# 1U basic rack power strip, 16 A

**Who and why**
- Server-room technicians need to share one single-phase feed among twelve machines in a 19 inch rack.
- It is a plain power strip with no switch, meter or network port. The supply's 16 A breaker protects it.
- Volume: 20,000 a year.

**Must fit**
- One rack unit, 44.45 mm pitch, between posts 450 mm apart.
- No deeper than 70 mm including face fittings, but not the cord.
- Our existing loose brackets, on M3 threads at both ends. Front pair: 22 mm apart, 6.5 mm in from the end. End pair: 26 mm apart, 14 mm behind the front.
- Twelve IEC 60320 C14 equipment plugs, 10 A each, blades at least 12 mm long.
- A C19 outlet on the UPS, up to 2 m away.

**Targets**
- 200 to 230 V, 16 A continuous, in rooms up to 40 °C, without a fan. Case no more than 20 K above the room.
- No more than 1.7 kg without cord and brackets.
- Each plug pulls out with 10 to 50 N. Three neighbours may be pushed or pulled together, at 50 N each.
- The cord stays in when tugged, yet one person changes it without tools.
- Live metal at least 5 mm behind the outlet faces and 5 mm from any metal case.
- Earth path below 100 milliohms, from any outlet to the feed plug.
- IP20.

**Our shop**
- We press, fold, weld and machine metal, mould plastics and assemble. Suppliers cover extrusion, die casting, plating, painting, circuit boards and catalogue electrical parts.

The designer's answer:

# Twelve outlets behind one 44 mm face

## What the brief fixes
The rack leaves 44.45 mm of height and 450 mm of width. I set the case at 447 x 44 mm. A C13 outlet needs a groove 29.6 x 21.4 mm and 18 mm deep round its boss, and the contacts, terminals and wires need more depth behind that.

Two load cases matter:
- **Current:** all 16 A may go to one group of outlets, at the far end.
- **Force:** three neighbouring plugs at 50 N put 150 N on one group, in either direction.

## Layout choices

| Question | Chosen | Alternative, and why it loses |
|---|---|---|
| Outlet attitude | Upright, 24 mm pitch | Lying flat, line and neutral fall on one line along the strip, so a straight contact rail would short them |
| Grouping | Four blocks of three | Twelve single outlets need 36 terminals against 12. One body of twelve is 288 mm long and leaves the panel as two 5.5 mm strips over that length |
| Feed to blocks | Unbroken wires with a flag terminal at each block | Jumpers from block to block need 21 terminals at the blocks, and a failed one cuts off the blocks beyond it |
| Case | Two steel trays, one sliding over the other | A closed aluminium profile gives no reach from behind to push terminals on |
| Cord entry | C20 inlet, locking cord | A fixed cord needs tools to change. A C14 inlet is rated at only 10 A |

The blocks repeat at 96 mm. The inlet sits at the left end, with an earth stud between it and the first block.

## Sheet thickness and the seam
Both trays are 1.5 mm steel. Together they have about 97,400 mm2 of sheet: 97,400 x 1.5 x 7.85e-6 = 1.15 kg of a 1.5 kg strip. At 2 mm the strip would reach about 1.9 kg and miss the target. At 1 mm the countersink for an M3 head, 1.1 mm deep, would be deeper than the sheet.

The front shell's walls step in by 1.7 mm and run on as 12 mm lips. The rear shell slides over them with 0.2 mm of play a side, so the outside stays flush. Powder on both faces could fill that play, so the lips must be masked from it. Eight M3 x 5 countersunk screws hold it. Their threads are drawn collars, which give 2.8 mm of thread in 1.5 mm sheet.

## One rail, used twelve times
Each block has three rails. A rail is a channel with three pairs of contact leaves and one 6.3 x 0.8 mm push-on tab. The tab standard fixes the strip at 0.8 mm. The earth contact sits 4 mm to one side of the other two, so the same rail turned end for end serves as earth.

- **Current:** beside the tab the rail narrows to a neck 5 x 0.8 = 4 mm2, so 16 A gives 4 A/mm2. Across the tab's hole it is 16 / ((6.3 - 1.65) x 0.8) = 4.3 A/mm2.
- **Contact force:** a 2 mm blade opens a 0.7 mm gap, or 0.65 mm a leaf. If the 12 mm leaf were clamped at the channel's edge, it would press with about 27 N at 600 MPa, too much for strip of 560 MPa strength. The channel's wall and bottom bend as well. I estimate 11 N and 310 MPa, still to be tested.
- **Pull-out:** six leaves x 11 N x 0.17 friction = 11 N.
- **Depth:** the leaf tips lie 5.7 mm behind the outlet face and the throat 7.5 mm, so a 12 mm blade passes the throat by 4.5 mm.

## Holding a block against 150 N
The block enters from the front and its flange stops on the panel. Six prongs, slit out of the groove walls, spring out behind the sheet and catch by 0.8 mm. Each arm is 1.5 mm thick and 11.7 mm long to the barb, so its strain on entry is 1.5 x 1.5 x 0.8 / 11.7² = 1.3%.

A 150 N pull puts 25 N on each prong. The barb's contact lies 1.4 mm off the arm's middle, so bending is 25 x 1.4 / (7 x 1.5² / 6) = 13 MPa. A push goes from the rails to the snapped-in cover, then through the body to the flange.

The barbs lie 1.8 mm behind the flange, which clears a coated panel of 1.5 to 1.7 mm. Two chamfered window corners stop a block going in upside down.

## Wires, earth and heat
The wires are 12 AWG: 16 / 3.3 = 4.8 A/mm2. The supply's earth goes to the front shell's stud under its own nut. A second wire feeds the four earth rails and ends on the rear shell's stud, with slack for opening the case. Neither shell relies on painted joints for its earth.

I estimate 5 W of loss inside. The case has about 0.1 m2 of surface, but neighbours in the rack can cover its top and bottom and leave only the front and back, 0.04 m2. At 10 W/m2K that is 5 / 0.4 = 13 K, so it needs no vents.

Behind the terminals, 14.5 mm remains to an insulating liner, but the bends of the wires near the inlet come within about 7 mm of it. It covers the rear shell's back and long walls in case a wire or terminal comes loose.

## Making the pieces

| Piece, yearly | Material | Process | What it asks of the shape |
|---|---|---|---|
| Front shell, 20,000 | DC01, 1.5 mm | Progressive die, walls folded on the brake; zinc, powder | Lips would lock on a die punch; open corners; collars clear of bends |
| Rear shell, 20,000 | DC01, 1.5 mm | Progressive die with coined countersinks; zinc, powder | One thickness, plain walls |
| Liner, 20,000 | PC V0 film, 0.5 mm | Steel-rule die, folded hot | Simple outline, two folds |
| Outlet body, 80,000 | PA6 V0 | Injection mould, two slides | Walls near 1.5 mm, draft, prongs open to the slides |
| Outlet cover, 80,000 | PA6 V0 | Two-plate injection mould | Flat parting, slots over 1 mm wide |
| Rail, 240,000 | Hard phosphor bronze, 0.8 mm | Progressive die, tumble, tin | 1.6 mm inside bends, across the grain |

Bought: the snap-in C20 inlet, the 2.5 m locking cord with its C19 and C20 ends, sleeved locking terminals, ring lugs, weld studs, washers, nuts, screws and wire.

## Order of assembly
1. Weld a stud into each shell, then zinc and powder coat with threads, lips and earth spots masked.
2. Crimp the terminals and lugs to the wires.
3. Fit the toothed washer, lugs, spring washers and nuts on the front stud, from the open back.
4. Drop three rails into each body and snap on the cover.
5. Snap the four blocks and the inlet into the front shell.
6. Push the terminals on from behind and check polarity.
7. Lay the liner in the rear shell and nut its earth lug on.
8. Slide the rear shell over the lips and drive eight screws.
9. Test earth, insulation and every outlet, then plug in the cord.

## Check against the brief
- **Rack width:** the case is 447 mm, which leaves 1.5 mm a side. That must also hold the coating and any bracket and screw heads on the end, so the fit is to be tested. The brackets' thickness must first be asked of the buyer: if they and their screws need more room, the case must be shorter.
- **Rack height:** 44 mm nominal. The 0.45 mm left must cover coating and fold error, so coated cases are to be tested.
- **Depth:** met. 62 mm of case plus the inlet's 4 mm flange is 66 mm, of 70 mm allowed.
- **Bracket threads:** met, with M3 at the given places: 22 mm apart and 6.5 mm in on the front, 26 mm apart and 14 mm back on the ends.
- **Outlets and feed:** met, with twelve C13 outlets and a C20 plug on 2.5 m of cord. At 10 A, the two leaves on each blade carry 10 / (2 x 5 x 0.8) = 1.3 A/mm2.
- **16 A continuous, 20 K rise:** about 13 K estimated for the case between neighbours, to be tested. The cord is the hot spot, and its spare length will get bundled in a rack. Cores of 1.5 mm2 would carry 10.7 A/mm2 and lose about 15 W over 2.5 m, too much to lie coiled under load. So the cord is 3 x 2.5 mm2, which loses 15 x 1.5 / 2.5 = 9 W. It is stiffer and dearer, and is to be tested bundled at 16 A and 40 °C.
- **Mass:** met, about 1.5 kg of 1.7 kg allowed.
- **Pull-out, 10 to 50 N:** missed with greasy blades, at about 7 N. A friction of 0.17 gives 11 N, and dry blades about 30 N; all to be tested. Stiffer leaves would raise the stress and hardly suit every blade: greasy ones need 10 / (6 x 0.1) = 17 N a leaf, but dry ones pass 50 N at 11 x 50 / 30 = 18 N. So the miss stays open. The buyer has yet to say whether greasy blades may be wiped clean before use, as they are for the trade's own pull test; if not, the rail's leaves must be redesigned.
- **Three plugs at 50 N:** low stress in the prongs by calculation, snap-in and pull to be tested. A push puts 150 / (6 x 7 x 0.6) = 6 MPa on the cover's lugs, but the cover's bending, which could draw them out, must be worked out before release.
- **Cord lock:** a hook springs into a slot in the inlet, and a thumb button frees it. Holding force is to be tested. Inlet and cord must be ordered as a matching pair.
- **Live metal:** met behind the outlet faces, at 5.7 mm, and from the case. Rails and terminals stay over 6 mm from it. The line and neutral wires come nearest to the rear shell where they bend near the inlet: in a case 57 mm deep, their copper would come within about 3 mm and miss the 5 mm. So the case is 62 mm deep, which gives about 3 + 5 = 8 mm. The wires lie free at these bends, and the 3 mm to spare is for wires cut a little long. Their own insulation and the liner lie between as well.
- **Earth below 100 milliohms:** a 1.5 mm2 core would give 29 milliohms, so the cord's gives 29 x 1.5 / 2.5 = 17, and the inside wire about 3. Joints are to be tested on every strip.
- **IP20:** by design, as the outlet slots are 5.2 x 2.8 mm and the finger probe 12 mm thick; to be tested with that probe.

With no fuse inside, a fault in one load can trip the supply's breaker and drop all twelve. The brief leaves protection to that breaker, but whether the buyer can bear losing all twelve is still to be asked.

design.py (build123d, millimetres) builds the pieces and their assembly, and ends with product, the parts list, where each made piece names the folder of its shop programs. Its other words: bodies: what moves as one, the first standing still; joins: how the copies of a body hold; joints: a tree, each at 0 in the pose drawn; after: joints that move first; holds_by: the pair that keeps a setting, or hand, or load; flexible: thin and springy; stops: copies that meet at the end of a range; cables: drawn only; order: each copy with the way it comes from, and how far; show: about six seconds of the product at work; comes_out: pulls right out; flexes: a piece that bends as the hinge; yearly: how many are made in a year; spec: the ratings, loads, sizes and flows of such a product; tools: tool points with their payload.

FILE: design.py
"""1U basic rack power strip: one C20 inlet, twelve C13 outlets, 16 A at 230 V.

What sits in the front panel is built with x along the strip, y up and z out of the panel, whose outside is z = 0.
"""
from math import cos, radians, sin, sqrt, tan

from build123d import *


# Case
LENGTH, HEIGHT, DEPTH = 447, 44, 62  # deep enough to keep the live wires' bends near the inlet over 5 from the rear shell
SHEET, BEND_R = 1.5, 0.75
FOLD = SHEET + BEND_R  # outside radius of a fold
CORNER_GAP = 0.3  # open corners between the walls
SEAM = 34  # from the front to the rear shell's edge
LIP, LIP_PLAY, STEP_ANGLE = 12, 0.2, 35  # the front shell steps in under the rear shell
STEP = SHEET + LIP_PLAY
STEP_EASE = (BEND_R + SHEET / 2) * tan(radians(STEP_ANGLE / 2))
STEP_START = SEAM - STEP / tan(radians(STEP_ANGLE)) - 2 * STEP_EASE
SCREW_DEPTH = 41  # case screws, from the front
TOP_SCREWS = (-109, 73)  # the same two underneath
END_HOLES = (-13, 13)  # heights of the case screws and bracket holes in an end; the inlet end is alike
SIDE_HOLE_DEPTH = 14  # M3 for a rack bracket on the end
FRONT_HOLES = [(x, y) for x in (-217, 217) for y in (-11, 11)]  # M3 for a rack bracket on the front
COLLAR = 1.3  # drawn and tapped, 2.8 of thread; its wall thins to about 0.6 but stands at full size
SCREW, SCREW_LENGTH, SCREW_HEAD, SCREW_HOLE = 3, 5, 5.6, 3.4
STUD, STUD_LENGTH, STUD_FLANGE, STUD_FLANGE_T = 4, 16, 8, 1  # an earth stud in each shell points at its open side
FRONT_STUD, REAR_STUD = (-168, 0), (205, 0)  # welded on inside, with no mark on the face
LINER_LENGTH, LINER_HOLE, LINER_CORNER, FILM, LINER_R = LENGTH - 5, 12, 3, 0.5, 1.5
LINER_HEIGHT, LINER_LEG = HEIGHT - 2 * SHEET - 0.2, DEPTH - SHEET - SEAM - LIP - 0.5  # it fills the rear shell up to the lips
RIB_W, RIB_L = 0.8, 5  # crush ribs centre the outlet blocks and the inlet in their windows
SNAP_GAP = SHEET + 0.3  # from a flange to its barbs: room for the thickest sheet with its zinc and powder

# Outlet blocks, IEC 60320 C13 (sheet F)
BLOCK_PITCH, OUTLET_PITCH = 96, 24
BLOCKS = [-120 + BLOCK_PITCH * i for i in range(4)]
OUTLETS = [OUTLET_PITCH * i for i in (-1, 0, 1)]
POLES = {"line": (2, 7), "earth": (-2, 0), "neutral": (2, -7)}
FLANGE_W, FLANGE_H, FLANGE_T, FLANGE_R = 76, 36, 2.5, 1.5
BOSS = (15.8, 23, 5, 3)  # width, height, keying chamfer, corner radius
GROOVE, GROOVE_DEPTH = (21.4, 29.6, 6.8, 3), 18  # takes the shroud of a C14 plug
KEY_R = 2  # blends the keying chamfers
ROOT_R = 0.4  # at the foot of the groove
SLOT_W, SLOT_H, SLOT_FUNNEL = 5.2, 2.8, 7  # for blades of 4 x 2
WALL, DRAFT = 1.5, 0.5
BODY_W, BODY_H = 2 * OUTLET_PITCH + GROOVE[0] + 2 * WALL, GROOVE[1] + 2 * WALL
WINDOW = (BODY_W + 0.8, BODY_H + 0.5, 7, 2)  # keyed like the outlets, so that a block goes in one way up only
FLOOR = FLANGE_T - GROOVE_DEPTH - WALL  # the back of the grooves' floor
PRONGS = [x + (GROOVE[2] - GROOVE[3]) / 2 for x in OUTLETS]  # above and below each outlet
PRONG_W, PRONG_ROOT, PRONG_SLIT, PRONG_CATCH, PRONG_RAMP = 7, -13.5, 1.2, 0.8, 5
PRONG_TIP, PRONG_SLOPE = -SNAP_GAP, 12  # the barb's face slopes with the arc on which it swings out behind the panel
PRONG_NOSE = -1  # reaches into the window, whose edge keeps a pulled prong from curling out
BODY_RIB_X, BODY_RIB_Y = 7.3, 5  # crush ribs beside the outer prongs and on the ends
BAY_W, BAY_H, BAY_R, BAY_DEPTH, PARTITION = 61.2, 20.2, 0.5, 8, 1  # a channel seats each rail; air path and creepage between poles are over 3
SEAT = FLOOR - BAY_DEPTH  # the cover lies here
COVER_T, COVER_PLAY, LUGS, LUG_W, LUG = 2, 0.15, (-14, 0, 14), 7, 0.75
CATCH_W, CATCH_H, CATCH_BAR = LUG_W + 1, COVER_T + 0.2, 3  # windows that the cover's lugs snap into
RIM = SEAT - CATCH_H - CATCH_BAR
FUNNEL = 1.2  # leads a tab into its slot in the cover

# Rail: one stamping, a channel whose walls rise into three pairs of contact leaves
RAIL_T, RAIL_R, RAIL_GAP = 0.8, 1.6, 4
RAIL_L, RAIL_H = BAY_W - 1, BAY_DEPTH - 0.2
RAIL_FOLD = FLOOR - RAIL_H + RAIL_R + RAIL_T  # where the walls begin to turn into the channel's bottom
RAILS = [Pos(0, y) * Rot(Z=0 if x > 0 else 180) for x, y in POLES.values()]  # the earth's rail is turned end for end
LEAVES = [x + POLES["line"][0] for x in OUTLETS]
LEAF_W, LEAF_ROOT, LEAF_FILLET = 5, FLOOR + 2, 1
THROAT, FLARE, FLARE_ANGLE = -5, 1.8, 30  # the tips lie 5.7 behind the face: reinforced insulation at 250 V
THROAT_GAP = 0.5  # the bend opens it to 0.7; each leaf presses a 2 mm blade with 11 N

# The rail's 6.3 x 0.8 push-on tab (IEC 61210) is lanced from the channel and stepped to its middle
TAB_X, TAB_ROOT_W, TAB_RELIEF, TAB_STEP = -10, 7.6, 1, 45
TAB_W, TAB_L, TAB_HOLE, TAB_HOLE_AT = 6.3, 8, 1.65, 4.5
TAB_END = RIM - TAB_L  # its tip is tapered in width and tumbled instead of coined

# Inlet, IEC 60320 C20, and the cord's C19 connector and C20 plug
INLET_X = -192.5
INLET_FLANGE, INLET_T = (30, 36, 2), 4
INLET_BODY, INLET_DEPTH, INLET_WINDOW = (24.2, 32.2, 3), 19.3, (25, 33, 3)  # the cut-out that its maker asks for
INLET_SNAP, INLET_CATCH, INLET_RIBS = -SNAP_GAP, 0.8, (-5.4, 5.4)
RECESS, RECESS_DEPTH, NOSE = (21, 29, 3), 20, (20, 28, 3)
RECESS_FLOOR = INLET_T - RECESS_DEPTH
PINS = {"line": (-4, 6.5), "earth": (4, 0), "neutral": (-4, -6.5)}
PIN_T, PIN_W, PIN_L, EARTH_LEAD = 2, 6, 15, 3
SOCKET, SOCKET_L, SOCKET_BACK = (3.4, 7.4), 15, 4
GRIP, GRIP_FROM, GRIP_L = (24, 31), 8, 24
SHROUD, SHROUD_L, PLUG, PLUG_L = (25, 33, 4), 22, (25, 34), 27
PLUG_AT = (-251, -10, PLUG[0] / 2)
CORD_D = 10
RELIEF_D, RELIEF_L = 16, 22
LATCH_W, LATCH_T, LATCH_ROOT, LATCH_TURN = 8, 1.4, 20.5, 3.5
BEZEL, BUTTON, BUTTON_T = (13, 14.5), 9.5, 5
HOOK_AT, HOOK, HOOK_L = -3, 1.3, 3

# Wiring, 12 AWG (3.3 mm2: 4.8 A a mm2)
WIRE_D, CORE_D, BARREL_D, SLEEVE_D, BARREL_L = 4, 2.4, 4.6, 6.2, 6
CLIP, CLIP_SLEEVE = (7.6, 2.4), (9.4, 4.4)  # push-on receptacle
FLAG_AXIS, FLAG_REACH, STRAIGHT_L, SLEEVE_RUN, SLACK = TAB_L + 4.2, 8, 20, 4, 3
RING_T, RING_D, RING_NECK, RING_BARREL, RING_REACH, RING_RISE = 1, 8, 3.6, 5.6, 10, 9
TOOTHED_T, SPRING_T, NUT_T = 0.8, 0.9, 3.2
RING_TURNS = (115, 65, 120)  # supply, outlets, rear shell

UP = (Align.CENTER, Align.CENTER, Align.MIN)
DOWN = (Align.CENTER, Align.CENTER, Align.MAX)


def wall_edges(depth, lips):
    """The side edge of a long wall and of an end wall as (half length, depth); the end walls stand between the long ones."""
    x, y = LENGTH / 2, HEIGHT / 2 - SHEET - CORNER_GAP
    end_fold = y - STEP if lips else HEIGHT / 2 - FOLD  # no longer than a punch that passes between the lips
    edges = []
    for fold, wall, lip in ((x - FOLD, x, x - FOLD), (end_fold, y, y - STEP)):
        rim = [(wall, STEP_START), (lip, STEP_START), (lip, depth)] if lips else [(wall, depth)]
        edges.append([(fold, 0), (fold, FOLD), (wall, FOLD), *rim])
    return edges


def walls(plane, across, edge, lips):
    """The panel with two opposite walls, which may step in to form lips."""
    mid, depth = across / 2 - SHEET / 2, edge[-1][1]
    rim = [(mid, STEP_START + STEP_EASE), (mid - STEP, SEAM - STEP_EASE), (mid - STEP, depth)] if lips else [(mid, depth)]
    side = [(mid, SHEET / 2), *rim]
    with BuildPart() as channel:
        with BuildSketch(plane):
            with BuildLine():
                FilletPolyline([(-u, -z) for u, z in side[::-1]] + [(u, -z) for u, z in side], radius=BEND_R + SHEET / 2)
            trace(line_width=SHEET)
        extrude(amount=LENGTH, both=True)
        with BuildSketch(plane.rotated((0, 0, 90))):
            Polygon([(-u, -z) for u, z in edge] + [(u, -z) for u, z in edge[::-1]], align=None)
        extrude(amount=across, both=True, mode=Mode.INTERSECT)
    return channel.part


def tray(depth, lips=False):
    long_edge, end_edge = wall_edges(depth, lips)
    return [walls(Plane.YZ, HEIGHT, long_edge, lips), walls(Plane.XZ, LENGTH, end_edge, lips)]


def on_long_walls(z, inset=0):
    """Places of the case screws above and below, z pointing out of the case."""
    return [Location((x, s * (HEIGHT / 2 - inset), z), (-90 * s, 0, 0)) for s in (1, -1) for x in TOP_SCREWS]


def on_end_walls(z, inset=0):
    return [Location((s * (LENGTH / 2 - inset), y, z), (0, 90 * s, 0)) for s in (1, -1) for y in END_HOLES]


def make_front_shell():
    tapped = on_long_walls(-SCREW_DEPTH, STEP) + on_end_walls(-SCREW_DEPTH, STEP) + on_end_walls(-SIDE_HOLE_DEPTH) + [Pos(*at) for at in FRONT_HOLES]
    with BuildPart() as shell:
        add(tray(SEAM + LIP, lips=True))
        with BuildSketch():
            with Locations([(x, 0) for x in BLOCKS]):
                add(keyed(*WINDOW))
            with Locations((INLET_X, 0)):
                RectangleRounded(*INLET_WINDOW)
        extrude(amount=-SHEET, mode=Mode.SUBTRACT)
        with Locations(tapped):
            Cylinder((SCREW + SHEET) / 2, SHEET + COLLAR, align=DOWN)
            Cylinder(SCREW / 2, SHEET + COLLAR, align=DOWN, mode=Mode.SUBTRACT)
    return shell.part


def make_rear_shell():
    z = SCREW_DEPTH - DEPTH
    with BuildPart() as shell:
        add(tray(DEPTH - SEAM))
        with Locations(on_long_walls(z) + on_end_walls(z)):
            CounterSinkHole(SCREW_HOLE / 2, SCREW_HEAD / 2, depth=SHEET, counter_sink_angle=90)
    return shell.part


def make_liner():
    """Film between the live parts and the rear shell, trapped there by the edges of the front shell's lips."""
    y = (LINER_HEIGHT - FILM) / 2
    with BuildPart() as liner:
        with BuildSketch(Plane.YZ):
            with BuildLine():
                FilletPolyline((-y, -LINER_LEG), (-y, -FILM / 2), (y, -FILM / 2), (y, -LINER_LEG), radius=LINER_R + FILM / 2)
            trace(line_width=FILM)
        extrude(amount=LINER_LENGTH / 2, both=True)
        fillet(liner.edges().filter_by(Axis.Y).group_by(Axis.Z)[0], LINER_CORNER)
        with Locations(REAR_STUD):
            Cylinder(LINER_HOLE / 2, FILM, align=DOWN, mode=Mode.SUBTRACT)
    return liner.part


def keyed(width, height, key, radius, grow=0):
    """The C13 outline: chamfered on the earth side, rounded on the other."""
    with BuildSketch() as outline:
        Rectangle(width + 2 * grow, height + 2 * grow)
        chamfer(outline.vertices().group_by(Axis.X)[0], key + grow * (2 - sqrt(2)))
        fillet(outline.vertices().sort_by(Axis.X)[:4], KEY_R + grow)
        fillet(outline.vertices().group_by(Axis.X)[-1], radius + grow)
    return outline.sketch


def plug_rooms():
    """What the plugs enter: a groove round each boss, and the blade slots."""
    with BuildPart() as room:
        with BuildSketch(Plane.XY.offset(FLANGE_T)):
            add(keyed(*GROOVE))
        extrude(amount=-GROOVE_DEPTH, taper=DRAFT)
        with BuildSketch(Plane.XY.offset(FLANGE_T - GROOVE_DEPTH)):
            add(keyed(*BOSS))
        extrude(amount=GROOVE_DEPTH, taper=DRAFT, mode=Mode.SUBTRACT)
        fillet(room.edges().group_by(Axis.Z)[0], ROOT_R)
        with BuildSketch(Plane.XY.offset(FLANGE_T)):
            with Locations(*POLES.values()):
                Rectangle(SLOT_W, SLOT_H)
        extrude(amount=-WALL, taper=SLOT_FUNNEL)
    return [Pos(x, 0) * room.part for x in OUTLETS]


def contact_rooms():
    """What is open to the back: a channel for each rail, a chamber for each contact, and the cover's recess."""
    partitions = [(0, POLES[pole][1] / 2) for pole in ("line", "neutral")]
    with BuildPart() as room:
        with BuildSketch(Plane.XY.offset(SEAT)):
            with Locations([(x, 0) for x in OUTLETS]):
                add(keyed(*BOSS, grow=-WALL))
            with Locations(partitions):
                Rectangle(BAY_W, PARTITION, mode=Mode.SUBTRACT)
        extrude(amount=FLANGE_T - WALL - SEAT, taper=DRAFT)
        with BuildSketch(Plane.XY.offset(SEAT)):
            RectangleRounded(BAY_W, BAY_H, BAY_R)
            with Locations(partitions):
                Rectangle(BAY_W, PARTITION, mode=Mode.SUBTRACT)
        extrude(amount=BAY_DEPTH, taper=DRAFT)
        with BuildSketch(Plane.XY.offset(SEAT)):
            RectangleRounded(BAY_W, BAY_H, BAY_R)
        extrude(amount=RIM - SEAT, taper=-DRAFT)
    return room.part


def crush_ribs(body, window, xs, ys):
    """Tapered ribs from a body's four walls out to the edges of its window."""
    sides = [(Plane.YZ.offset(x), 1, Plane.XZ) for x in xs] + [(Plane.XZ.offset(y), 0, Plane.YZ) for y in ys]
    with BuildPart() as ribs:
        for plane, axis, middle in sides:
            root, tip = body[axis] / 2 - 0.2, window[axis] / 2
            with BuildSketch(plane):
                Polygon((root, 0), (root, -RIB_L), (tip, -SHEET), (tip, 0), align=None)
            mirror(extrude(amount=RIB_W / 2, both=True), middle)
    return ribs.part


def make_outlet_body():
    with BuildPart() as body:
        with BuildSketch():
            RectangleRounded(FLANGE_W, FLANGE_H, FLANGE_R)
        extrude(amount=FLANGE_T, taper=2 * DRAFT)
        fillet(body.edges().group_by(Axis.Z)[-1], 0.5)
        for x in OUTLETS:
            with BuildSketch(Plane((x, 0, 0))):
                add(keyed(*GROOVE, grow=WALL))
            extrude(amount=FLOOR, taper=DRAFT)
        with BuildSketch():
            RectangleRounded(BAY_W + 2 * WALL, BAY_H + 2 * WALL, BAY_R + WALL)
        extrude(amount=RIM, taper=DRAFT)
        add([*plug_rooms(), contact_rooms()], mode=Mode.SUBTRACT)
        # Prongs: arms slit out of the groove's wall, with a barb that springs out behind the panel
        with BuildSketch(Plane.XZ.offset(-GROOVE[1] / 2 + 1)):
            with Locations([(x, 0) for x in PRONGS]):
                Rectangle(PRONG_W + 2 * PRONG_SLIT, -PRONG_ROOT, align=(Align.CENTER, Align.MAX))
            with Locations([(x, PRONG_NOSE) for x in PRONGS]):
                Rectangle(PRONG_W, -PRONG_ROOT, align=(Align.CENTER, Align.MAX), mode=Mode.SUBTRACT)
        slits = extrude(amount=-2 * WALL, mode=Mode.SUBTRACT)
        mirror(slits, Plane.XZ, mode=Mode.SUBTRACT)
        y, edge = BODY_H / 2, WINDOW[1] / 2
        root, tip = [(u, PRONG_TIP - (u - edge) * tan(radians(PRONG_SLOPE))) for u in (y - 0.5, edge + PRONG_CATCH)]
        with BuildSketch(*[Plane.YZ.offset(x) for x in PRONGS]):
            Polygon(root, (y - 0.5, PRONG_TIP - PRONG_RAMP), (y - 0.1, PRONG_TIP - PRONG_RAMP), (tip[0], tip[1] - 0.6), tip, align=None)
        mirror(extrude(amount=PRONG_W / 2, both=True), Plane.XZ)
        add(crush_ribs((BODY_W, BODY_H), WINDOW, [x + BODY_RIB_X for x in OUTLETS[::2]], (-BODY_RIB_Y, BODY_RIB_Y)))
        with Locations([(x, s * BAY_H / 2, SEAT) for x in LUGS for s in (1, -1)]):  # catches for the cover
            Box(CATCH_W, 3 * WALL, CATCH_H, align=DOWN, mode=Mode.SUBTRACT)
    return body.part


def make_outlet_cover():
    y = BAY_H / 2 - COVER_PLAY
    with BuildPart() as cover:
        with BuildSketch():
            RectangleRounded(BAY_W - 2 * COVER_PLAY, 2 * y, BAY_R)
        extrude(amount=COVER_T, taper=2 * DRAFT)
        with BuildSketch(*[Plane.YZ.offset(x) for x in LUGS]):  # lugs with a lead-in
            Polygon((y - 1, 0), (y + LUG, 0), (y + LUG, 0.5), (y, COVER_T - 0.1), (y - 1, COVER_T - 0.1), align=None)
        mirror(extrude(amount=LUG_W / 2, both=True), Plane.XZ)
        with BuildSketch(Plane.XY.offset(COVER_T - FUNNEL)) as slots:
            with Locations([place * Pos(TAB_X, 0) for place in RAILS]):
                Rectangle(TAB_ROOT_W + 1, RAIL_T + 0.4)
        extrude(amount=FUNNEL, taper=-TAB_STEP, mode=Mode.SUBTRACT)
        extrude(slots.sketch, amount=-COVER_T, mode=Mode.SUBTRACT)
    return cover.part


def rail_lines():
    """The middle of the rail's metal as (y, z): from the tip of one leaf round to the tip of the other, and along the tab."""
    wall, throat = (RAIL_GAP + RAIL_T) / 2, (THROAT_GAP + RAIL_T) / 2
    tip = (throat + FLARE * sin(radians(FLARE_ANGLE)), THROAT + FLARE * cos(radians(FLARE_ANGLE)))
    side = [(wall, FLOOR - RAIL_H + RAIL_T / 2), (wall, LEAF_ROOT), (throat, THROAT), tip]
    step = RAIL_FOLD - (RAIL_R + RAIL_T / 2) * tan(radians(TAB_STEP / 2))
    tab = [(-wall, FLOOR), (-wall, step), (0, step - wall / tan(radians(TAB_STEP))), (0, TAB_END)]
    return [(-y, z) for y, z in side[::-1]] + side, tab


def tab_outline():
    """The tab's corners as (x, z): a tapered tip, and a shoulder that stops the terminal."""
    half = [(TAB_W / 2 - 1, TAB_END), (TAB_W / 2, TAB_END + 1), (TAB_W / 2, RIM), (TAB_ROOT_W / 2, RIM), (TAB_ROOT_W / 2, FLOOR)]
    return [(TAB_X + x, z) for x, z in half] + [(TAB_X - x, z) for x, z in half[::-1]]


def folded(line, outline):
    """Strip that follows a line, cut to an outline."""
    with BuildPart() as strip:
        with BuildSketch(Plane.YZ):
            with BuildLine():
                FilletPolyline(line, radius=RAIL_R + RAIL_T / 2)
            trace(line_width=RAIL_T)
        extrude(amount=RAIL_L, both=True)
        extrude(outline, amount=RAIL_GAP, both=True, mode=Mode.INTERSECT)
    return strip.part


def make_rail():
    channel, tab = rail_lines()
    with BuildSketch(Plane.XZ) as comb:
        with Locations((0, FLOOR)):
            Rectangle(RAIL_L, BAY_DEPTH, align=(Align.CENTER, Align.MAX))
        with Locations([(x, FLOOR) for x in LEAVES]):
            Rectangle(LEAF_W, -FLOOR, align=(Align.CENTER, Align.MIN))
        fillet(comb.vertices().group_by(Axis.Y)[1].sort_by(Axis.X)[1:-1], LEAF_FILLET)
        with Locations((TAB_X, RAIL_FOLD + RAIL_T / 2)):
            RectangleRounded(TAB_ROOT_W + 2 * TAB_RELIEF, RAIL_H, RAIL_T / 2, align=(Align.CENTER, Align.MAX), mode=Mode.SUBTRACT)
    with BuildSketch(Plane.XZ) as blade:
        Polygon(tab_outline(), align=None)
        with Locations((TAB_X, TAB_END + TAB_HOLE_AT)):
            Circle(TAB_HOLE / 2, mode=Mode.SUBTRACT)
    with BuildPart() as rail:
        add(folded(channel, comb.sketch))
        with Locations((TAB_X, RAIL_GAP / 2, FLOOR)):  # the far wall gives the tab its metal
            Box(TAB_ROOT_W + 2 * TAB_RELIEF, RAIL_GAP, RAIL_H, align=DOWN, mode=Mode.SUBTRACT)
        add(folded(tab, blade.sketch))
    return rail.part


def make_inlet():
    x = INLET_BODY[0] / 2
    with BuildPart() as inlet:
        with BuildSketch():
            RectangleRounded(*INLET_FLANGE)
        extrude(amount=INLET_T)
        fillet(inlet.edges().group_by(Axis.Z)[-1], 1)
        with BuildSketch():
            RectangleRounded(*INLET_BODY)
        extrude(amount=-INLET_DEPTH)
        with BuildSketch(*[Plane.XZ.offset(y) for y in (-9, 9)]):  # snap prongs
            Polygon((x, INLET_SNAP), (x, INLET_SNAP - 7), (INLET_WINDOW[0] / 2 + INLET_CATCH, INLET_SNAP), align=None)
        mirror(extrude(amount=2.5, both=True), Plane.YZ)
        add(crush_ribs(INLET_BODY, INLET_WINDOW, INLET_RIBS, INLET_RIBS))
        with BuildSketch(Plane.XY.offset(INLET_T)):
            RectangleRounded(*RECESS)
        extrude(amount=-RECESS_DEPTH, mode=Mode.SUBTRACT)
        chamfer(inlet.faces().sort_by(Axis.Z)[-1].inner_wires()[0].edges(), 0.8)
        with Locations((x, 0, HOOK_AT + 0.3)):  # slot for the cord's hook
            Box(4, LATCH_W + 0.6, HOOK_L + 0.7, align=DOWN, mode=Mode.SUBTRACT)
        with Locations([(*at, RECESS_FLOOR) for at in PINS.values()]):
            Box(RAIL_T, TAB_W, INLET_DEPTH, align=DOWN, mode=Mode.SUBTRACT)
    return inlet.part

def make_pin(length=PIN_L, tab=INLET_DEPTH + RECESS_FLOOR + TAB_L + 0.5):
    """A C20 blade standing on z = 0, with its tab behind."""
    with BuildPart() as pin:
        Box(PIN_T, PIN_W, length, align=UP)
        chamfer(pin.edges().group_by(Axis.Z)[-1], 0.6)
        Box(RAIL_T, TAB_W, tab, align=DOWN)
    return pin.part

def cord_grip(size, start, length):
    """A moulded cord end: the grip and its ribbed strain relief."""
    with BuildPart() as grip:
        with Locations((0, 0, start)):
            Box(*size, length, align=UP)
        chamfer(grip.edges().group_by(Axis.Z)[-1], 2.5)
        fillet(grip.edges().filter_by(Axis.Z), 1.5)
        with Locations((0, 0, start + length)):
            Cone(RELIEF_D / 2, CORD_D / 2 + 1.5, RELIEF_L, align=UP)
        with BuildSketch(*[Plane.XY.offset(start + length + z) for z in range(4, RELIEF_L - 2, 4)]):
            Circle(RELIEF_D / 2)
            Circle(CORD_D / 2 + 1, mode=Mode.SUBTRACT)
        extrude(amount=1.5, mode=Mode.SUBTRACT)
    return grip.part


def make_connector():
    reach = LATCH_ROOT - HOOK_AT + HOOK_L
    floor = NOSE[0] / 2 - LATCH_T - reach * sin(radians(LATCH_TURN))
    with BuildPart() as connector:
        add(cord_grip(GRIP, GRIP_FROM, GRIP_L))
        with BuildSketch(Plane.XY.offset(RECESS_FLOOR)):
            RectangleRounded(*NOSE)
        extrude(amount=GRIP_FROM - RECESS_FLOOR)
        chamfer(connector.edges().group_by(Axis.Z)[0], 0.8)
        with Locations([(*at, RECESS_FLOOR) for at in PINS.values()]):
            Box(PIN_T + 0.6, PIN_W + 0.6, SOCKET_BACK, align=UP, mode=Mode.SUBTRACT)
            with Locations((0, 0, SOCKET_BACK)):
                Box(*SOCKET, SOCKET_L, align=UP, mode=Mode.SUBTRACT)
        chamfer([edge for slot in connector.faces().sort_by(Axis.Z)[0].inner_wires() for edge in slot.edges()], 0.6)
        with Locations((floor, 0, LATCH_ROOT)):  # channel of the latch, whose floor stops it
            Box(GRIP[0], LATCH_W + 0.6, reach + 1, align=(Align.MIN, Align.CENTER, Align.MAX), mode=Mode.SUBTRACT)
        add([make_latch(), make_bezel()], mode=Mode.SUBTRACT)
    return connector.part


def make_socket():
    with BuildPart() as socket:
        with BuildSketch():
            Rectangle(*SOCKET)
            Rectangle(PIN_T, PIN_W + 0.4, mode=Mode.SUBTRACT)
        extrude(amount=SOCKET_L)
    return socket.part


def make_bezel():
    """The yellow frame round the latch, let into the connector's side."""
    with BuildPart() as bezel:
        with BuildSketch(Plane.YZ.offset(GRIP[0] / 2 - 1)):
            with Locations((0, GRIP_FROM + 0.5)):
                Rectangle(*BEZEL, align=(Align.CENTER, Align.MIN))
                Rectangle(LATCH_W + 0.6, LATCH_ROOT - GRIP_FROM - 0.5, align=(Align.CENTER, Align.MIN), mode=Mode.SUBTRACT)
        extrude(amount=2)
        with BuildSketch(Plane.YZ.offset(GRIP[0] / 2)):  # the foot that the latch's arm grows from
            with Locations((0, LATCH_ROOT + 0.3)):
                Rectangle(BEZEL[0], 2, align=(Align.CENTER, Align.MIN))
        extrude(amount=(NOSE[0] - GRIP[0]) / 2 - 2 * LATCH_T)
    return bezel.part


def make_latch():
    """A spring arm with the thumb button and, inside the inlet, the hook."""
    x, tip = NOSE[0] / 2, HOOK_AT - HOOK_L
    with BuildPart() as latch:
        with BuildSketch(Plane.XZ):
            Polygon((x - LATCH_T, tip), (x - 0.3, tip), (x + HOOK, HOOK_AT - 0.3), (x + HOOK, HOOK_AT), (x, HOOK_AT),
                    (x, LATCH_ROOT + 0.3), (x - LATCH_T, LATCH_ROOT + 0.3), align=None)
        extrude(amount=LATCH_W / 2, both=True)
        for wall, mode in ((0, Mode.ADD), (1, Mode.SUBTRACT)):  # the button is cored from the inlet's side
            with BuildSketch(Plane.XY.offset(GRIP_FROM + 1)):
                with Locations((x + BUTTON - LATCH_W / 2, 0)):
                    Rectangle(BUTTON - LATCH_W / 2, LATCH_W - 2 * wall, align=(Align.MAX, Align.CENTER))
                    Circle(LATCH_W / 2 - wall)
            extrude(amount=BUTTON_T - wall, mode=mode)
    return latch.part


def make_shroud():
    """The yellow front of the C20 plug, mouth at z = 0, with its locking tab."""
    with BuildPart() as shroud:
        with BuildSketch():
            RectangleRounded(*SHROUD)
        extrude(amount=SHROUD_L)
        with BuildSketch():
            RectangleRounded(*RECESS)
        extrude(amount=RECESS_DEPTH, mode=Mode.SUBTRACT)
        with Locations([(*at, RECESS_DEPTH) for at in PINS.values()]):
            Box(RAIL_T, TAB_W, SHROUD_L - RECESS_DEPTH, align=UP, mode=Mode.SUBTRACT)
        x = SHROUD[0] / 2
        with BuildSketch(Plane.XZ):
            Polygon((x, SHROUD_L - 8), (x + 1.5, SHROUD_L), (x + 2, SHROUD_L + 9), (x + 0.5, SHROUD_L + 9), (x, SHROUD_L), align=None)
        extrude(amount=6.5, both=True)
    return shroud.part


def make_screw():
    """M3 countersunk screw with an undercut head and a cross recess."""
    cone = (SCREW_HEAD - SCREW_HOLE) / 2
    with BuildPart() as screw:
        Cone(SCREW_HOLE / 2, SCREW_HEAD / 2, cone, align=DOWN)
        Cylinder(SCREW / 2, SCREW_LENGTH, align=DOWN)
        with BuildSketch(Plane.XZ, Plane.YZ):
            Polygon((-1.5, 0), (-0.5, -1.7), (0.5, -1.7), (1.5, 0), align=None)
        extrude(amount=0.35, both=True, mode=Mode.SUBTRACT)
    return screw.part


def make_stud():
    with BuildPart() as stud:
        Cylinder(STUD_FLANGE / 2, STUD_FLANGE_T, align=UP)
        Cylinder(STUD / 2, STUD_LENGTH, align=UP)
        chamfer(stud.edges().group_by(Axis.Z)[-1], 0.45)
    return stud.part


def make_toothed_washer():
    with BuildPart() as washer:
        with BuildSketch():
            Circle(4)
            Circle(2.15, mode=Mode.SUBTRACT)
            with PolarLocations(4, 8):
                Rectangle(2, 1.2, mode=Mode.SUBTRACT)
        extrude(amount=TOOTHED_T)
    return washer.part


def make_spring_washer():
    with BuildPart() as washer:
        with BuildSketch():
            Circle(3.8)
            Circle(2.3, mode=Mode.SUBTRACT)
            Rectangle(3.8, 0.3, align=(Align.MIN, Align.CENTER), mode=Mode.SUBTRACT)
        extrude(amount=SPRING_T)
    return washer.part


def make_nut():
    with BuildPart() as nut:
        with BuildSketch():
            RegularPolygon(3.5, 6, major_radius=False)
            Circle(STUD / 2, mode=Mode.SUBTRACT)
        extrude(amount=NUT_T)
    return nut.part


def make_ring_lug():
    """Its tongue is bent up beyond the reach of a nut driver, so that the wire leaves along the stud."""
    knee = RING_REACH - RING_BARREL / 2 + RING_T
    with BuildPart() as lug:
        with BuildSketch():
            Circle(RING_D / 2)
            Rectangle(knee, RING_NECK, align=(Align.MIN, Align.CENTER))
            Circle(2.15, mode=Mode.SUBTRACT)
        extrude(amount=RING_T)
        with Locations((knee - RING_T / 2, 0)):
            Box(RING_T, RING_NECK, RING_RISE - BARREL_L, align=UP)
        with BuildSketch(Plane((RING_REACH, 0, RING_RISE))):
            Circle(RING_BARREL / 2)
            Circle(RING_BARREL / 2 - RING_T, mode=Mode.SUBTRACT)
        extrude(amount=-BARREL_L)
    return lug.part


def barrel_place(flag):
    """The middle of a push-on terminal's crimp barrel; the wire lies along z."""
    return Location((0, 0, -FLAG_AXIS), (0, -90, 0)) if flag else Location((0, 0, -TAB_L - 2 - BARREL_L / 2), (180, 0, 0))


def push_on(flag):
    """A 6.3 mm receptacle, mouth at z = 0; a flag's barrel lies across it, and the wire runs right through."""
    with BuildPart() as clip:
        Box(*CLIP, TAB_L + 2.2, align=DOWN)
        with Locations(barrel_place(flag)):
            Cylinder(BARREL_D / 2, BARREL_L)
            Cylinder(CORE_D / 2, BARREL_L, mode=Mode.SUBTRACT)
        Box(TAB_W, RAIL_T - 0.04, TAB_L + 0.5, align=DOWN, mode=Mode.SUBTRACT)
    return clip.part


def push_on_sleeve(flag):
    start, length = (-FLAG_REACH, 2 * FLAG_REACH) if flag else (-BARREL_L / 2, STRAIGHT_L - TAB_L - 2)
    with BuildPart() as sleeve:
        Box(*CLIP_SLEEVE, TAB_L + 3, align=DOWN)
        with Locations(barrel_place(flag) * Pos(Z=start)):
            Cylinder(SLEEVE_D / 2, length, align=UP)
            Cylinder(BARREL_D / 2, length, align=UP, mode=Mode.SUBTRACT)
        Box(*CLIP, TAB_L + 2.2, align=DOWN, mode=Mode.SUBTRACT)
    return sleeve.part


# Places
FRONT = Location((0, 0, HEIGHT / 2), (90, 0, 0))
REAR = Location((0, DEPTH, HEIGHT / 2), (-90, 0, 0))
INLET = FRONT * Pos(INLET_X, 0)
FREE_END = Location(PLUG_AT, (90, 0, 90))
BLOCK_AT = [FRONT * Pos(x, 0) for x in BLOCKS]
RAIL_AT = [block * rail for block in BLOCK_AT for rail in RAILS]
FLAG_AT = [rail * Pos(TAB_X, 0, RIM) for rail in RAIL_AT]
STRAIGHT_AT = [INLET * Pos(*pin, -INLET_DEPTH - 0.5) * Rot(Z=90) for pin in PINS.values()]
STUD_AT = [FRONT * Location((*FRONT_STUD, -SHEET), (180, 0, 0)), REAR * Location((*REAR_STUD, -SHEET), (180, 0, 180))]
# On the front stud the supply's earth lies lowest, under a nut of its own, and the outlets' earth on top of that
STACK_AT = [STUD_AT[stud] * Pos(Z=STUD_FLANGE_T + TOOTHED_T + level * (RING_T + SPRING_T + NUT_T)) for stud, level in ((0, 0), (0, 1), (1, 0))]
RING_AT = [stack * Rot(Z=turn) for stack, turn in zip(STACK_AT, RING_TURNS)]
SCREW_AT = [FRONT * place for place in on_long_walls(-SCREW_DEPTH) + on_end_walls(-SCREW_DEPTH)]

if __name__ == "__main__":
    body, cover, rail, screw, socket = make_outlet_body(), make_outlet_cover(), make_rail(), make_screw(), make_socket()
    flag, flag_sleeve, straight, straight_sleeve = push_on(True), push_on_sleeve(True), push_on(False), push_on_sleeve(False)
    stud, toothed, lug, washer, nut = make_stud(), make_toothed_washer(), make_ring_lug(), make_spring_washer(), make_nut()
    pin, blade = make_pin(), make_pin(tab=SHROUD_L - RECESS_DEPTH)
    assembly = Compound(children=[
        FRONT * make_front_shell(),  # Front shell-1
        REAR * make_rear_shell(),  # Rear shell-1
        REAR * Pos(Z=-SHEET) * make_liner(),  # Liner-1
        *[at * screw for at in SCREW_AT],  # Case screw
        *[at * body for at in BLOCK_AT],  # Outlet body
        *[at * Pos(Z=SEAT - COVER_T) * cover for at in BLOCK_AT],  # Outlet cover
        *[at * rail for at in RAIL_AT],  # Rail
        *[at * flag for at in FLAG_AT],  # Flag terminal
        *[at * flag_sleeve for at in FLAG_AT],  # Flag sleeve
        *[at * straight for at in STRAIGHT_AT],  # Inlet terminal
        *[at * straight_sleeve for at in STRAIGHT_AT],  # Inlet sleeve
        *[at * stud for at in STUD_AT],  # Earth stud
        *[at * Pos(Z=STUD_FLANGE_T) * toothed for at in STUD_AT],  # Toothed washer
        *[at * lug for at in RING_AT],  # Ring lug
        *[at * Pos(Z=RING_T) * washer for at in STACK_AT],  # Spring washer
        *[at * Pos(Z=RING_T + SPRING_T) * nut for at in STACK_AT],  # Earth nut
        INLET * make_inlet(),  # Inlet-1
        *[INLET * Pos(*PINS[pole], RECESS_FLOOR) * pin for pole in ("line", "neutral")],  # Inlet pin
        INLET * Pos(*PINS["earth"], RECESS_FLOOR) * make_pin(PIN_L + EARTH_LEAD),  # Inlet earth pin-1
        INLET * make_connector(),  # Cord connector-1
        *[INLET * Pos(*at, RECESS_FLOOR + SOCKET_BACK) * socket for at in PINS.values()],  # Cord socket
        INLET * make_bezel(),  # Latch bezel-1
        INLET * make_latch(),  # Cord latch-1
        FREE_END * cord_grip(PLUG, SHROUD_L, PLUG_L),  # Cord plug-1
        FREE_END * make_shroud(),  # Plug shroud-1
        *[FREE_END * Location((*PINS[pole], RECESS_DEPTH), (180, 0, 0)) * blade for pole in ("line", "neutral")],  # Plug pin
        FREE_END * Location((*PINS["earth"], RECESS_DEPTH), (180, 0, 0)) * make_pin(PIN_L + EARTH_LEAD, SHROUD_L - RECESS_DEPTH),  # Plug earth pin-1
    ])


def copies(piece, count, first=1):
    return [f"{piece}-{i}" for i in range(first, first + count)]


def point(place, *at):
    return list((place * Pos(*at)).position)


def smooth(points, start, end):
    """Each point with the cable's direction there, between a first and a last direction."""
    legs = [(Vector(b) - Vector(a)).normalized() for a, b in zip(points, points[1:])]
    return list(zip(points, [start, *[(a + b).normalized() for a, b in zip(legs, legs[1:])], end]))


def wire(colour, course, d=WIRE_D, moving=0):
    return {"d": d, "finish": colour, "through": [["cord" if i < moving else "case", list(p), list(w)] for i, (p, w) in enumerate(course)]}


def lead(colour, start, bends, end):
    """A wire from one crimp barrel to another; each is a place whose z points along the wire."""
    out, back = start.z_axis.direction, end.z_axis.direction
    free = smooth([start.position + out * SLEEVE_RUN, *bends, end.position + back * SLEEVE_RUN], out, -back)
    return wire(colour, [(start.position, out), *free, (end.position, -back)])


def bus(flags):
    """The way of a wire through the barrels of its flags, with a little slack between them."""
    return [flag.position + Vector(x, y, 0) for flag in flags for x, y in ((-FLAG_REACH, 0), (FLAG_REACH, 0), (BLOCK_PITCH / 2, SLACK))]


COLOURS = ("brown plastic", "#8fb31d plastic", "blue plastic")  # line, earth, neutral; the earth is striped green and yellow
LINE, EARTH, NEUTRAL = [[Location(point(at * barrel_place(True), 0, 0, 0), (0, -90, 0)) for at in FLAG_AT[pole::3]] for pole in range(3)]
FEEDS = [at * barrel_place(False) * Pos(Z=BARREL_L / 2) for at in STRAIGHT_AT]
RINGS = [at * Pos(RING_REACH, 0, RING_RISE) for at in RING_AT]
# Each pole is one unbroken wire, stripped and crimped at its four flags, so that no block depends on another's terminal.
# The earth runs on to the rear shell's stud, in a loop long enough to lay that shell beside the front one.
WIRES = [lead(COLOURS[0], FEEDS[0], [(-189, 50, 29), (-168, 48, 29), *bus(LINE)[:-3]], LINE[-1]),
         lead(COLOURS[2], FEEDS[2], [(-189, 50, 15), (-168, 48, 15), *bus(NEUTRAL)[:-3]], NEUTRAL[-1]),
         lead(COLOURS[1], FEEDS[1], [(-186, 47, 22), (-180, 50, 22), (-174, 47, 22), (-172, 40, 21), (-172, 27, 16)], RINGS[0]),
         lead(COLOURS[1], RINGS[1], [(-162, 30, 16), (-157, 39, 21), (-147, 42, 22), *bus(EARTH)[:-1],
                                     (197, 40, 24), (205, 32, 28), (210, 20, 29), (211, 14, 27), (211, 11, 21), (211, 14, 15), (210, 21, 13)], RINGS[2])]
# The cord's 2.5 m lie in a loose coil that climbs from the connector and drops to the plug
HANK = [(-182, -89, 10),
        *[(-153 + 98 * sin(radians(turn)), -198 + 98 * cos(radians(turn)), 6 + 13 * turn / 360) for turn in range(0, 1351, 30)],
        (-251, -140, 50)]
CORD_ENDS = point(INLET, 0, 0, GRIP_FROM + GRIP_L + RELIEF_L), point(FREE_END, 0, 0, SHROUD_L + PLUG_L + RELIEF_L)
CORD = wire("#2a2a2d plastic", smooth([CORD_ENDS[0], *HANK, CORD_ENDS[1]], (0, -1, 0), (0, 1, 0)), CORD_D, moving=len(HANK))

CASE_PAINT, BLACK, YELLOW = "#2b2b2e paint", "#2a2a2d plastic", "#f0c828 plastic"
INLET_UNIT = "IEC 60320 appliance inlet C20, 16 A 250 V, snap-in, coated panel of 1.5 to 1.7 mm, 6.3 mm tabs, slotted for a locking cord"
# The connector, the cable and the plug are bought as one cord
CONNECTOR_UNIT = "locking mains cord 2.5 m, 3 x 2.5 mm2, 16 A 250 V: its C19 connector"
PLUG_UNIT = "locking mains cord 2.5 m, 3 x 2.5 mm2, 16 A 250 V: its C20 plug"
FLAG_UNIT = "insulated locking flag push-on terminal 6.3 x 0.8 for a through wire, 12-10 AWG, 24 A"
STRAIGHT_UNIT = "insulated locking push-on terminal 6.3 x 0.8, 12-10 AWG, 24 A"
INLET_PARTS = ["Inlet-1", *copies("Inlet pin", 2), "Inlet earth pin-1"]
CONNECTOR_PARTS = ["Cord connector-1", "Latch bezel-1", *copies("Cord socket", 3)]
PLUG_PARTS = ["Cord plug-1", "Plug shroud-1", *copies("Plug pin", 2), "Plug earth pin-1"]
LIVE = copies("Inlet pin", 2) + [copy for piece, count in (("Rail", 12), ("Flag terminal", 12), ("Inlet terminal", 3), ("Cord socket", 3))
                                 for i, copy in enumerate(copies(piece, count)) if i % 3 != 1]  # every pole but the earth
BEHIND, BEFORE = [0, 1, 0], [0, -1, 0]


def block_steps(n):
    """The rails go into the body, and the cover shuts them in."""
    return [{"group": f"block {n}", "steps": [{"put": [f"Outlet body-{n}"]}, {"put": copies("Rail", 3, 3 * n - 2), "from": BEHIND, "travel": 30},
                                              {"put": [f"Outlet cover-{n}"], "from": BEHIND, "travel": 15}]},
            {"put": [f"@block {n}"], "from": BEFORE, "travel": 40}]


def earth_steps(stud, lugs, way):
    """Washers, lugs and nuts go straight onto a stud from the shell's open side, as the nut driver does."""
    stack = [f"Toothed washer-{stud}", *[f"{piece}-{n}" for n in lugs for piece in ("Ring lug", "Spring washer", "Earth nut")]]
    return [{"put": [copy], "from": way, "travel": 45} for copy in stack]


product = {
    "name": "1U basic rack power strip, 16 A, 12 x C13",
    "yearly": 20000,
    "pieces": {
        "Front shell": {"folder": "front_shell", "material": "steel DC01", "finish": CASE_PAINT},
        "Rear shell": {"folder": "rear_shell", "material": "steel DC01", "finish": CASE_PAINT},
        "Liner": {"folder": "liner", "material": "PC V0", "finish": BLACK, "flexible": True},
        "Outlet body": {"folder": "outlet_body", "material": "PA6 V0", "finish": BLACK},
        "Outlet cover": {"folder": "outlet_cover", "material": "PA6 V0", "finish": BLACK},
        "Rail": {"folder": "rail", "material": "phosphor bronze", "finish": "tin"},  # CuSn6 strip, hard (R560)
        "Case screw": {"bought": "countersunk cross-recess screw M3x5, undercut head, locking patch", "material": "steel", "finish": "blackened steel", "grams": 0.4,
                       "threads": [{"male": True, "d": SCREW, "pitch": 0.5, "from": [0, 0, -1.1], "to": [0, 0, -SCREW_LENGTH]}]},
        "Earth stud": {"bought": f"earthing weld stud M{STUD} x {STUD_LENGTH} with a wide flange, capacitor discharge, steel 4.8", "material": "mild steel S235",
                       "finish": "zinc steel", "grams": 1.6,
                       "threads": [{"male": True, "d": STUD, "pitch": 0.7, "from": [0, 0, 2], "to": [0, 0, STUD_LENGTH]}]},
        "Toothed washer": {"bought": "toothed lock washer M4, DIN 6797 A", "material": "spring steel", "finish": "zinc steel", "grams": 0.15},
        "Spring washer": {"bought": "spring lock washer M4, DIN 127 B, 4.1 x 7.6 x 0.9", "material": "zinc steel", "finish": "zinc steel", "grams": 0.19},
        "Earth nut": {"bought": "ISO4032 M4"},
        "Ring lug": {"bought": "bare crimp ring terminal M4, bent 90 degrees, 2.5-6 mm2", "material": "copper, tinned", "finish": "tin", "grams": 1.2},
        "Flag terminal": {"bought": FLAG_UNIT, "material": "brass", "finish": "tin", "grams": 1.4},
        "Flag sleeve": {"bought": FLAG_UNIT, "material": "PA6 V0", "finish": YELLOW, "grams": 0.5},
        "Inlet terminal": {"bought": STRAIGHT_UNIT, "material": "brass", "finish": "tin", "grams": 1.4},
        "Inlet sleeve": {"bought": STRAIGHT_UNIT, "material": "PA6 V0", "finish": YELLOW, "grams": 0.4},
        "Inlet": {"bought": INLET_UNIT, "material": "PA6 V0", "finish": BLACK, "grams": 8},
        "Inlet pin": {"bought": INLET_UNIT, "material": "brass", "finish": "nickel", "grams": 2},
        "Inlet earth pin": {"bought": INLET_UNIT, "material": "brass", "finish": "nickel", "grams": 2.3},
        "Cord connector": {"bought": CONNECTOR_UNIT, "material": "PVC", "finish": BLACK, "grams": 42},
        "Cord socket": {"bought": CONNECTOR_UNIT, "material": "brass", "finish": "brass", "grams": 1.6},
        "Cord latch": {"bought": CONNECTOR_UNIT, "material": "PA6 V0", "finish": YELLOW, "grams": 0.7, "flexible": True},
        "Latch bezel": {"bought": CONNECTOR_UNIT, "material": "PA6 V0", "finish": YELLOW, "grams": 0.2},
        "Cord plug": {"bought": PLUG_UNIT, "material": "PVC", "finish": BLACK, "grams": 38},
        "Plug shroud": {"bought": PLUG_UNIT, "material": "PA6 V0", "finish": YELLOW, "grams": 7},
        "Plug pin": {"bought": PLUG_UNIT, "material": "brass", "finish": "nickel", "grams": 2},
        "Plug earth pin": {"bought": PLUG_UNIT, "material": "brass", "finish": "nickel", "grams": 2.3},
    },
    "bodies": {"case": ["Front shell-1"], "cord": CONNECTOR_PARTS, "latch": ["Cord latch-1"]},
    "joins": [["Earth stud-1", "Front shell-1", "weld"], ["Earth stud-2", "Rear shell-1", "weld"],  # stud welds, before the zinc and the powder
              ["Inlet-1", "Front shell-1", "snap"],
              *[[body, "Front shell-1", "snap"] for body in copies("Outlet body", 4)],
              *[[cover, body, "snap"] for cover, body in zip(copies("Outlet cover", 4), copies("Outlet body", 4))],
              # A push-on terminal grips its tab by sprung rolls, and a catch locks in the tab's hole until its sleeve is pulled
              *[[flag, rail, "press"] for flag, rail in zip(copies("Flag terminal", 12), copies("Rail", 12))],
              *[[clip, pin, "press"] for clip, pin in zip(copies("Inlet terminal", 3), ("Inlet pin-1", "Inlet earth pin-1", "Inlet pin-2"))]],
    "joints": [{"name": "unplug", "type": "slide", "on": "case", "moves": "cord", "at": point(INLET, 0, 0, 0), "axis": BEFORE, "range": [0, 30],
                "after": {"latch": LATCH_TURN}, "comes_out": True, "holds_by": ["Cord latch-1", "Inlet-1"]},
               # The latch has no pin: its arm bends, and is one moulding with the bezel's foot
               {"name": "latch", "type": "hinge", "on": "cord", "moves": "latch", "at": point(INLET, (NOSE[0] - LATCH_T) / 2, 0, LATCH_ROOT),
                "axis": [0, 0, 1], "range": [0, LATCH_TURN], "flexes": "Cord latch-1"}],
    "stops": [{"joint": "unplug", "at": 0, "between": ["Cord connector-1", "Inlet-1"]},
              {"joint": "latch", "at": LATCH_TURN, "between": ["Cord latch-1", "Cord connector-1"]}],
    "cables": [CORD, *WIRES],
    "order": [{"put": ["Front shell-1"]},
              {"put": ["Earth stud-1"], "from": BEHIND, "travel": 45},
              *earth_steps(1, (1, 2), BEHIND),  # lugs and terminals go in already crimped to their wires
              *[step for n in range(1, 5) for step in block_steps(n)],
              {"put": INLET_PARTS, "from": BEFORE, "travel": 35},
              {"put": copies("Inlet terminal", 3) + copies("Inlet sleeve", 3), "from": BEHIND, "travel": 30},
              {"put": copies("Flag terminal", 12) + copies("Flag sleeve", 12), "from": BEHIND, "travel": 25},
              {"group": "back", "steps": [{"put": ["Rear shell-1"]}, {"put": ["Earth stud-2"], "from": BEFORE, "travel": 25},
                                          {"put": ["Liner-1"], "from": BEFORE, "travel": 30}, *earth_steps(2, (3,), BEFORE)]},
              {"put": ["@back"], "from": BEHIND, "travel": 25},
              *[{"put": copies("Case screw", 2, i + 1), "from": list(SCREW_AT[i].z_axis.direction), "travel": 10} for i in range(0, 8, 2)],
              {"put": CONNECTOR_PARTS + ["Cord latch-1"], "from": BEFORE, "travel": 25},
              {"put": PLUG_PARTS, "from": [0, 0, 1], "travel": 30}],
    "show": [{"move": {"latch": LATCH_TURN}, "seconds": 0.8}, {"move": {"unplug": 30}, "seconds": 1.6}, {"move": {"latch": 0}, "seconds": 0.6},
             {"move": {"latch": LATCH_TURN}, "seconds": 0.6}, {"move": {"unplug": 0}, "seconds": 1.6}, {"move": {"latch": 0}, "seconds": 0.8}],

    # The strip has no fuse or breaker: the 16 A breaker of its supply protects it
    "spec": {"volts": 230, "watts": 3680, "ip": 20,  # the watts pass through to the loads and only about 5 stay as heat
             "grams": 1500,
             "mates": [["Outlet body-1", "C13"], ["Inlet-1", "C20"], ["Cord connector-1", "C19"], ["Plug shroud-1", "C20"], ["Front shell-1", f"M{SCREW}"]],
             # This is the swap of the cord; the strip itself is unscrewed from the rack by its brackets
             "swap": {"pull": BEFORE, "grip": "Cord connector-1", "release": "latch", "tools": False},
             "amps": {"Rail-1": 16, "Inlet pin-1": 16},
             # Three plugs pulled at once, each with the 50 N that IEC 60320 allows
             "loads": [{"on": "Outlet body-2", "newtons": 150, "way": BEFORE, "at": point(BLOCK_AT[1], 0, 0, FLOOR)}],
             "live": {copy: 230 for copy in LIVE}},  # the inlet's pins are live only while the cord's connector covers them
}
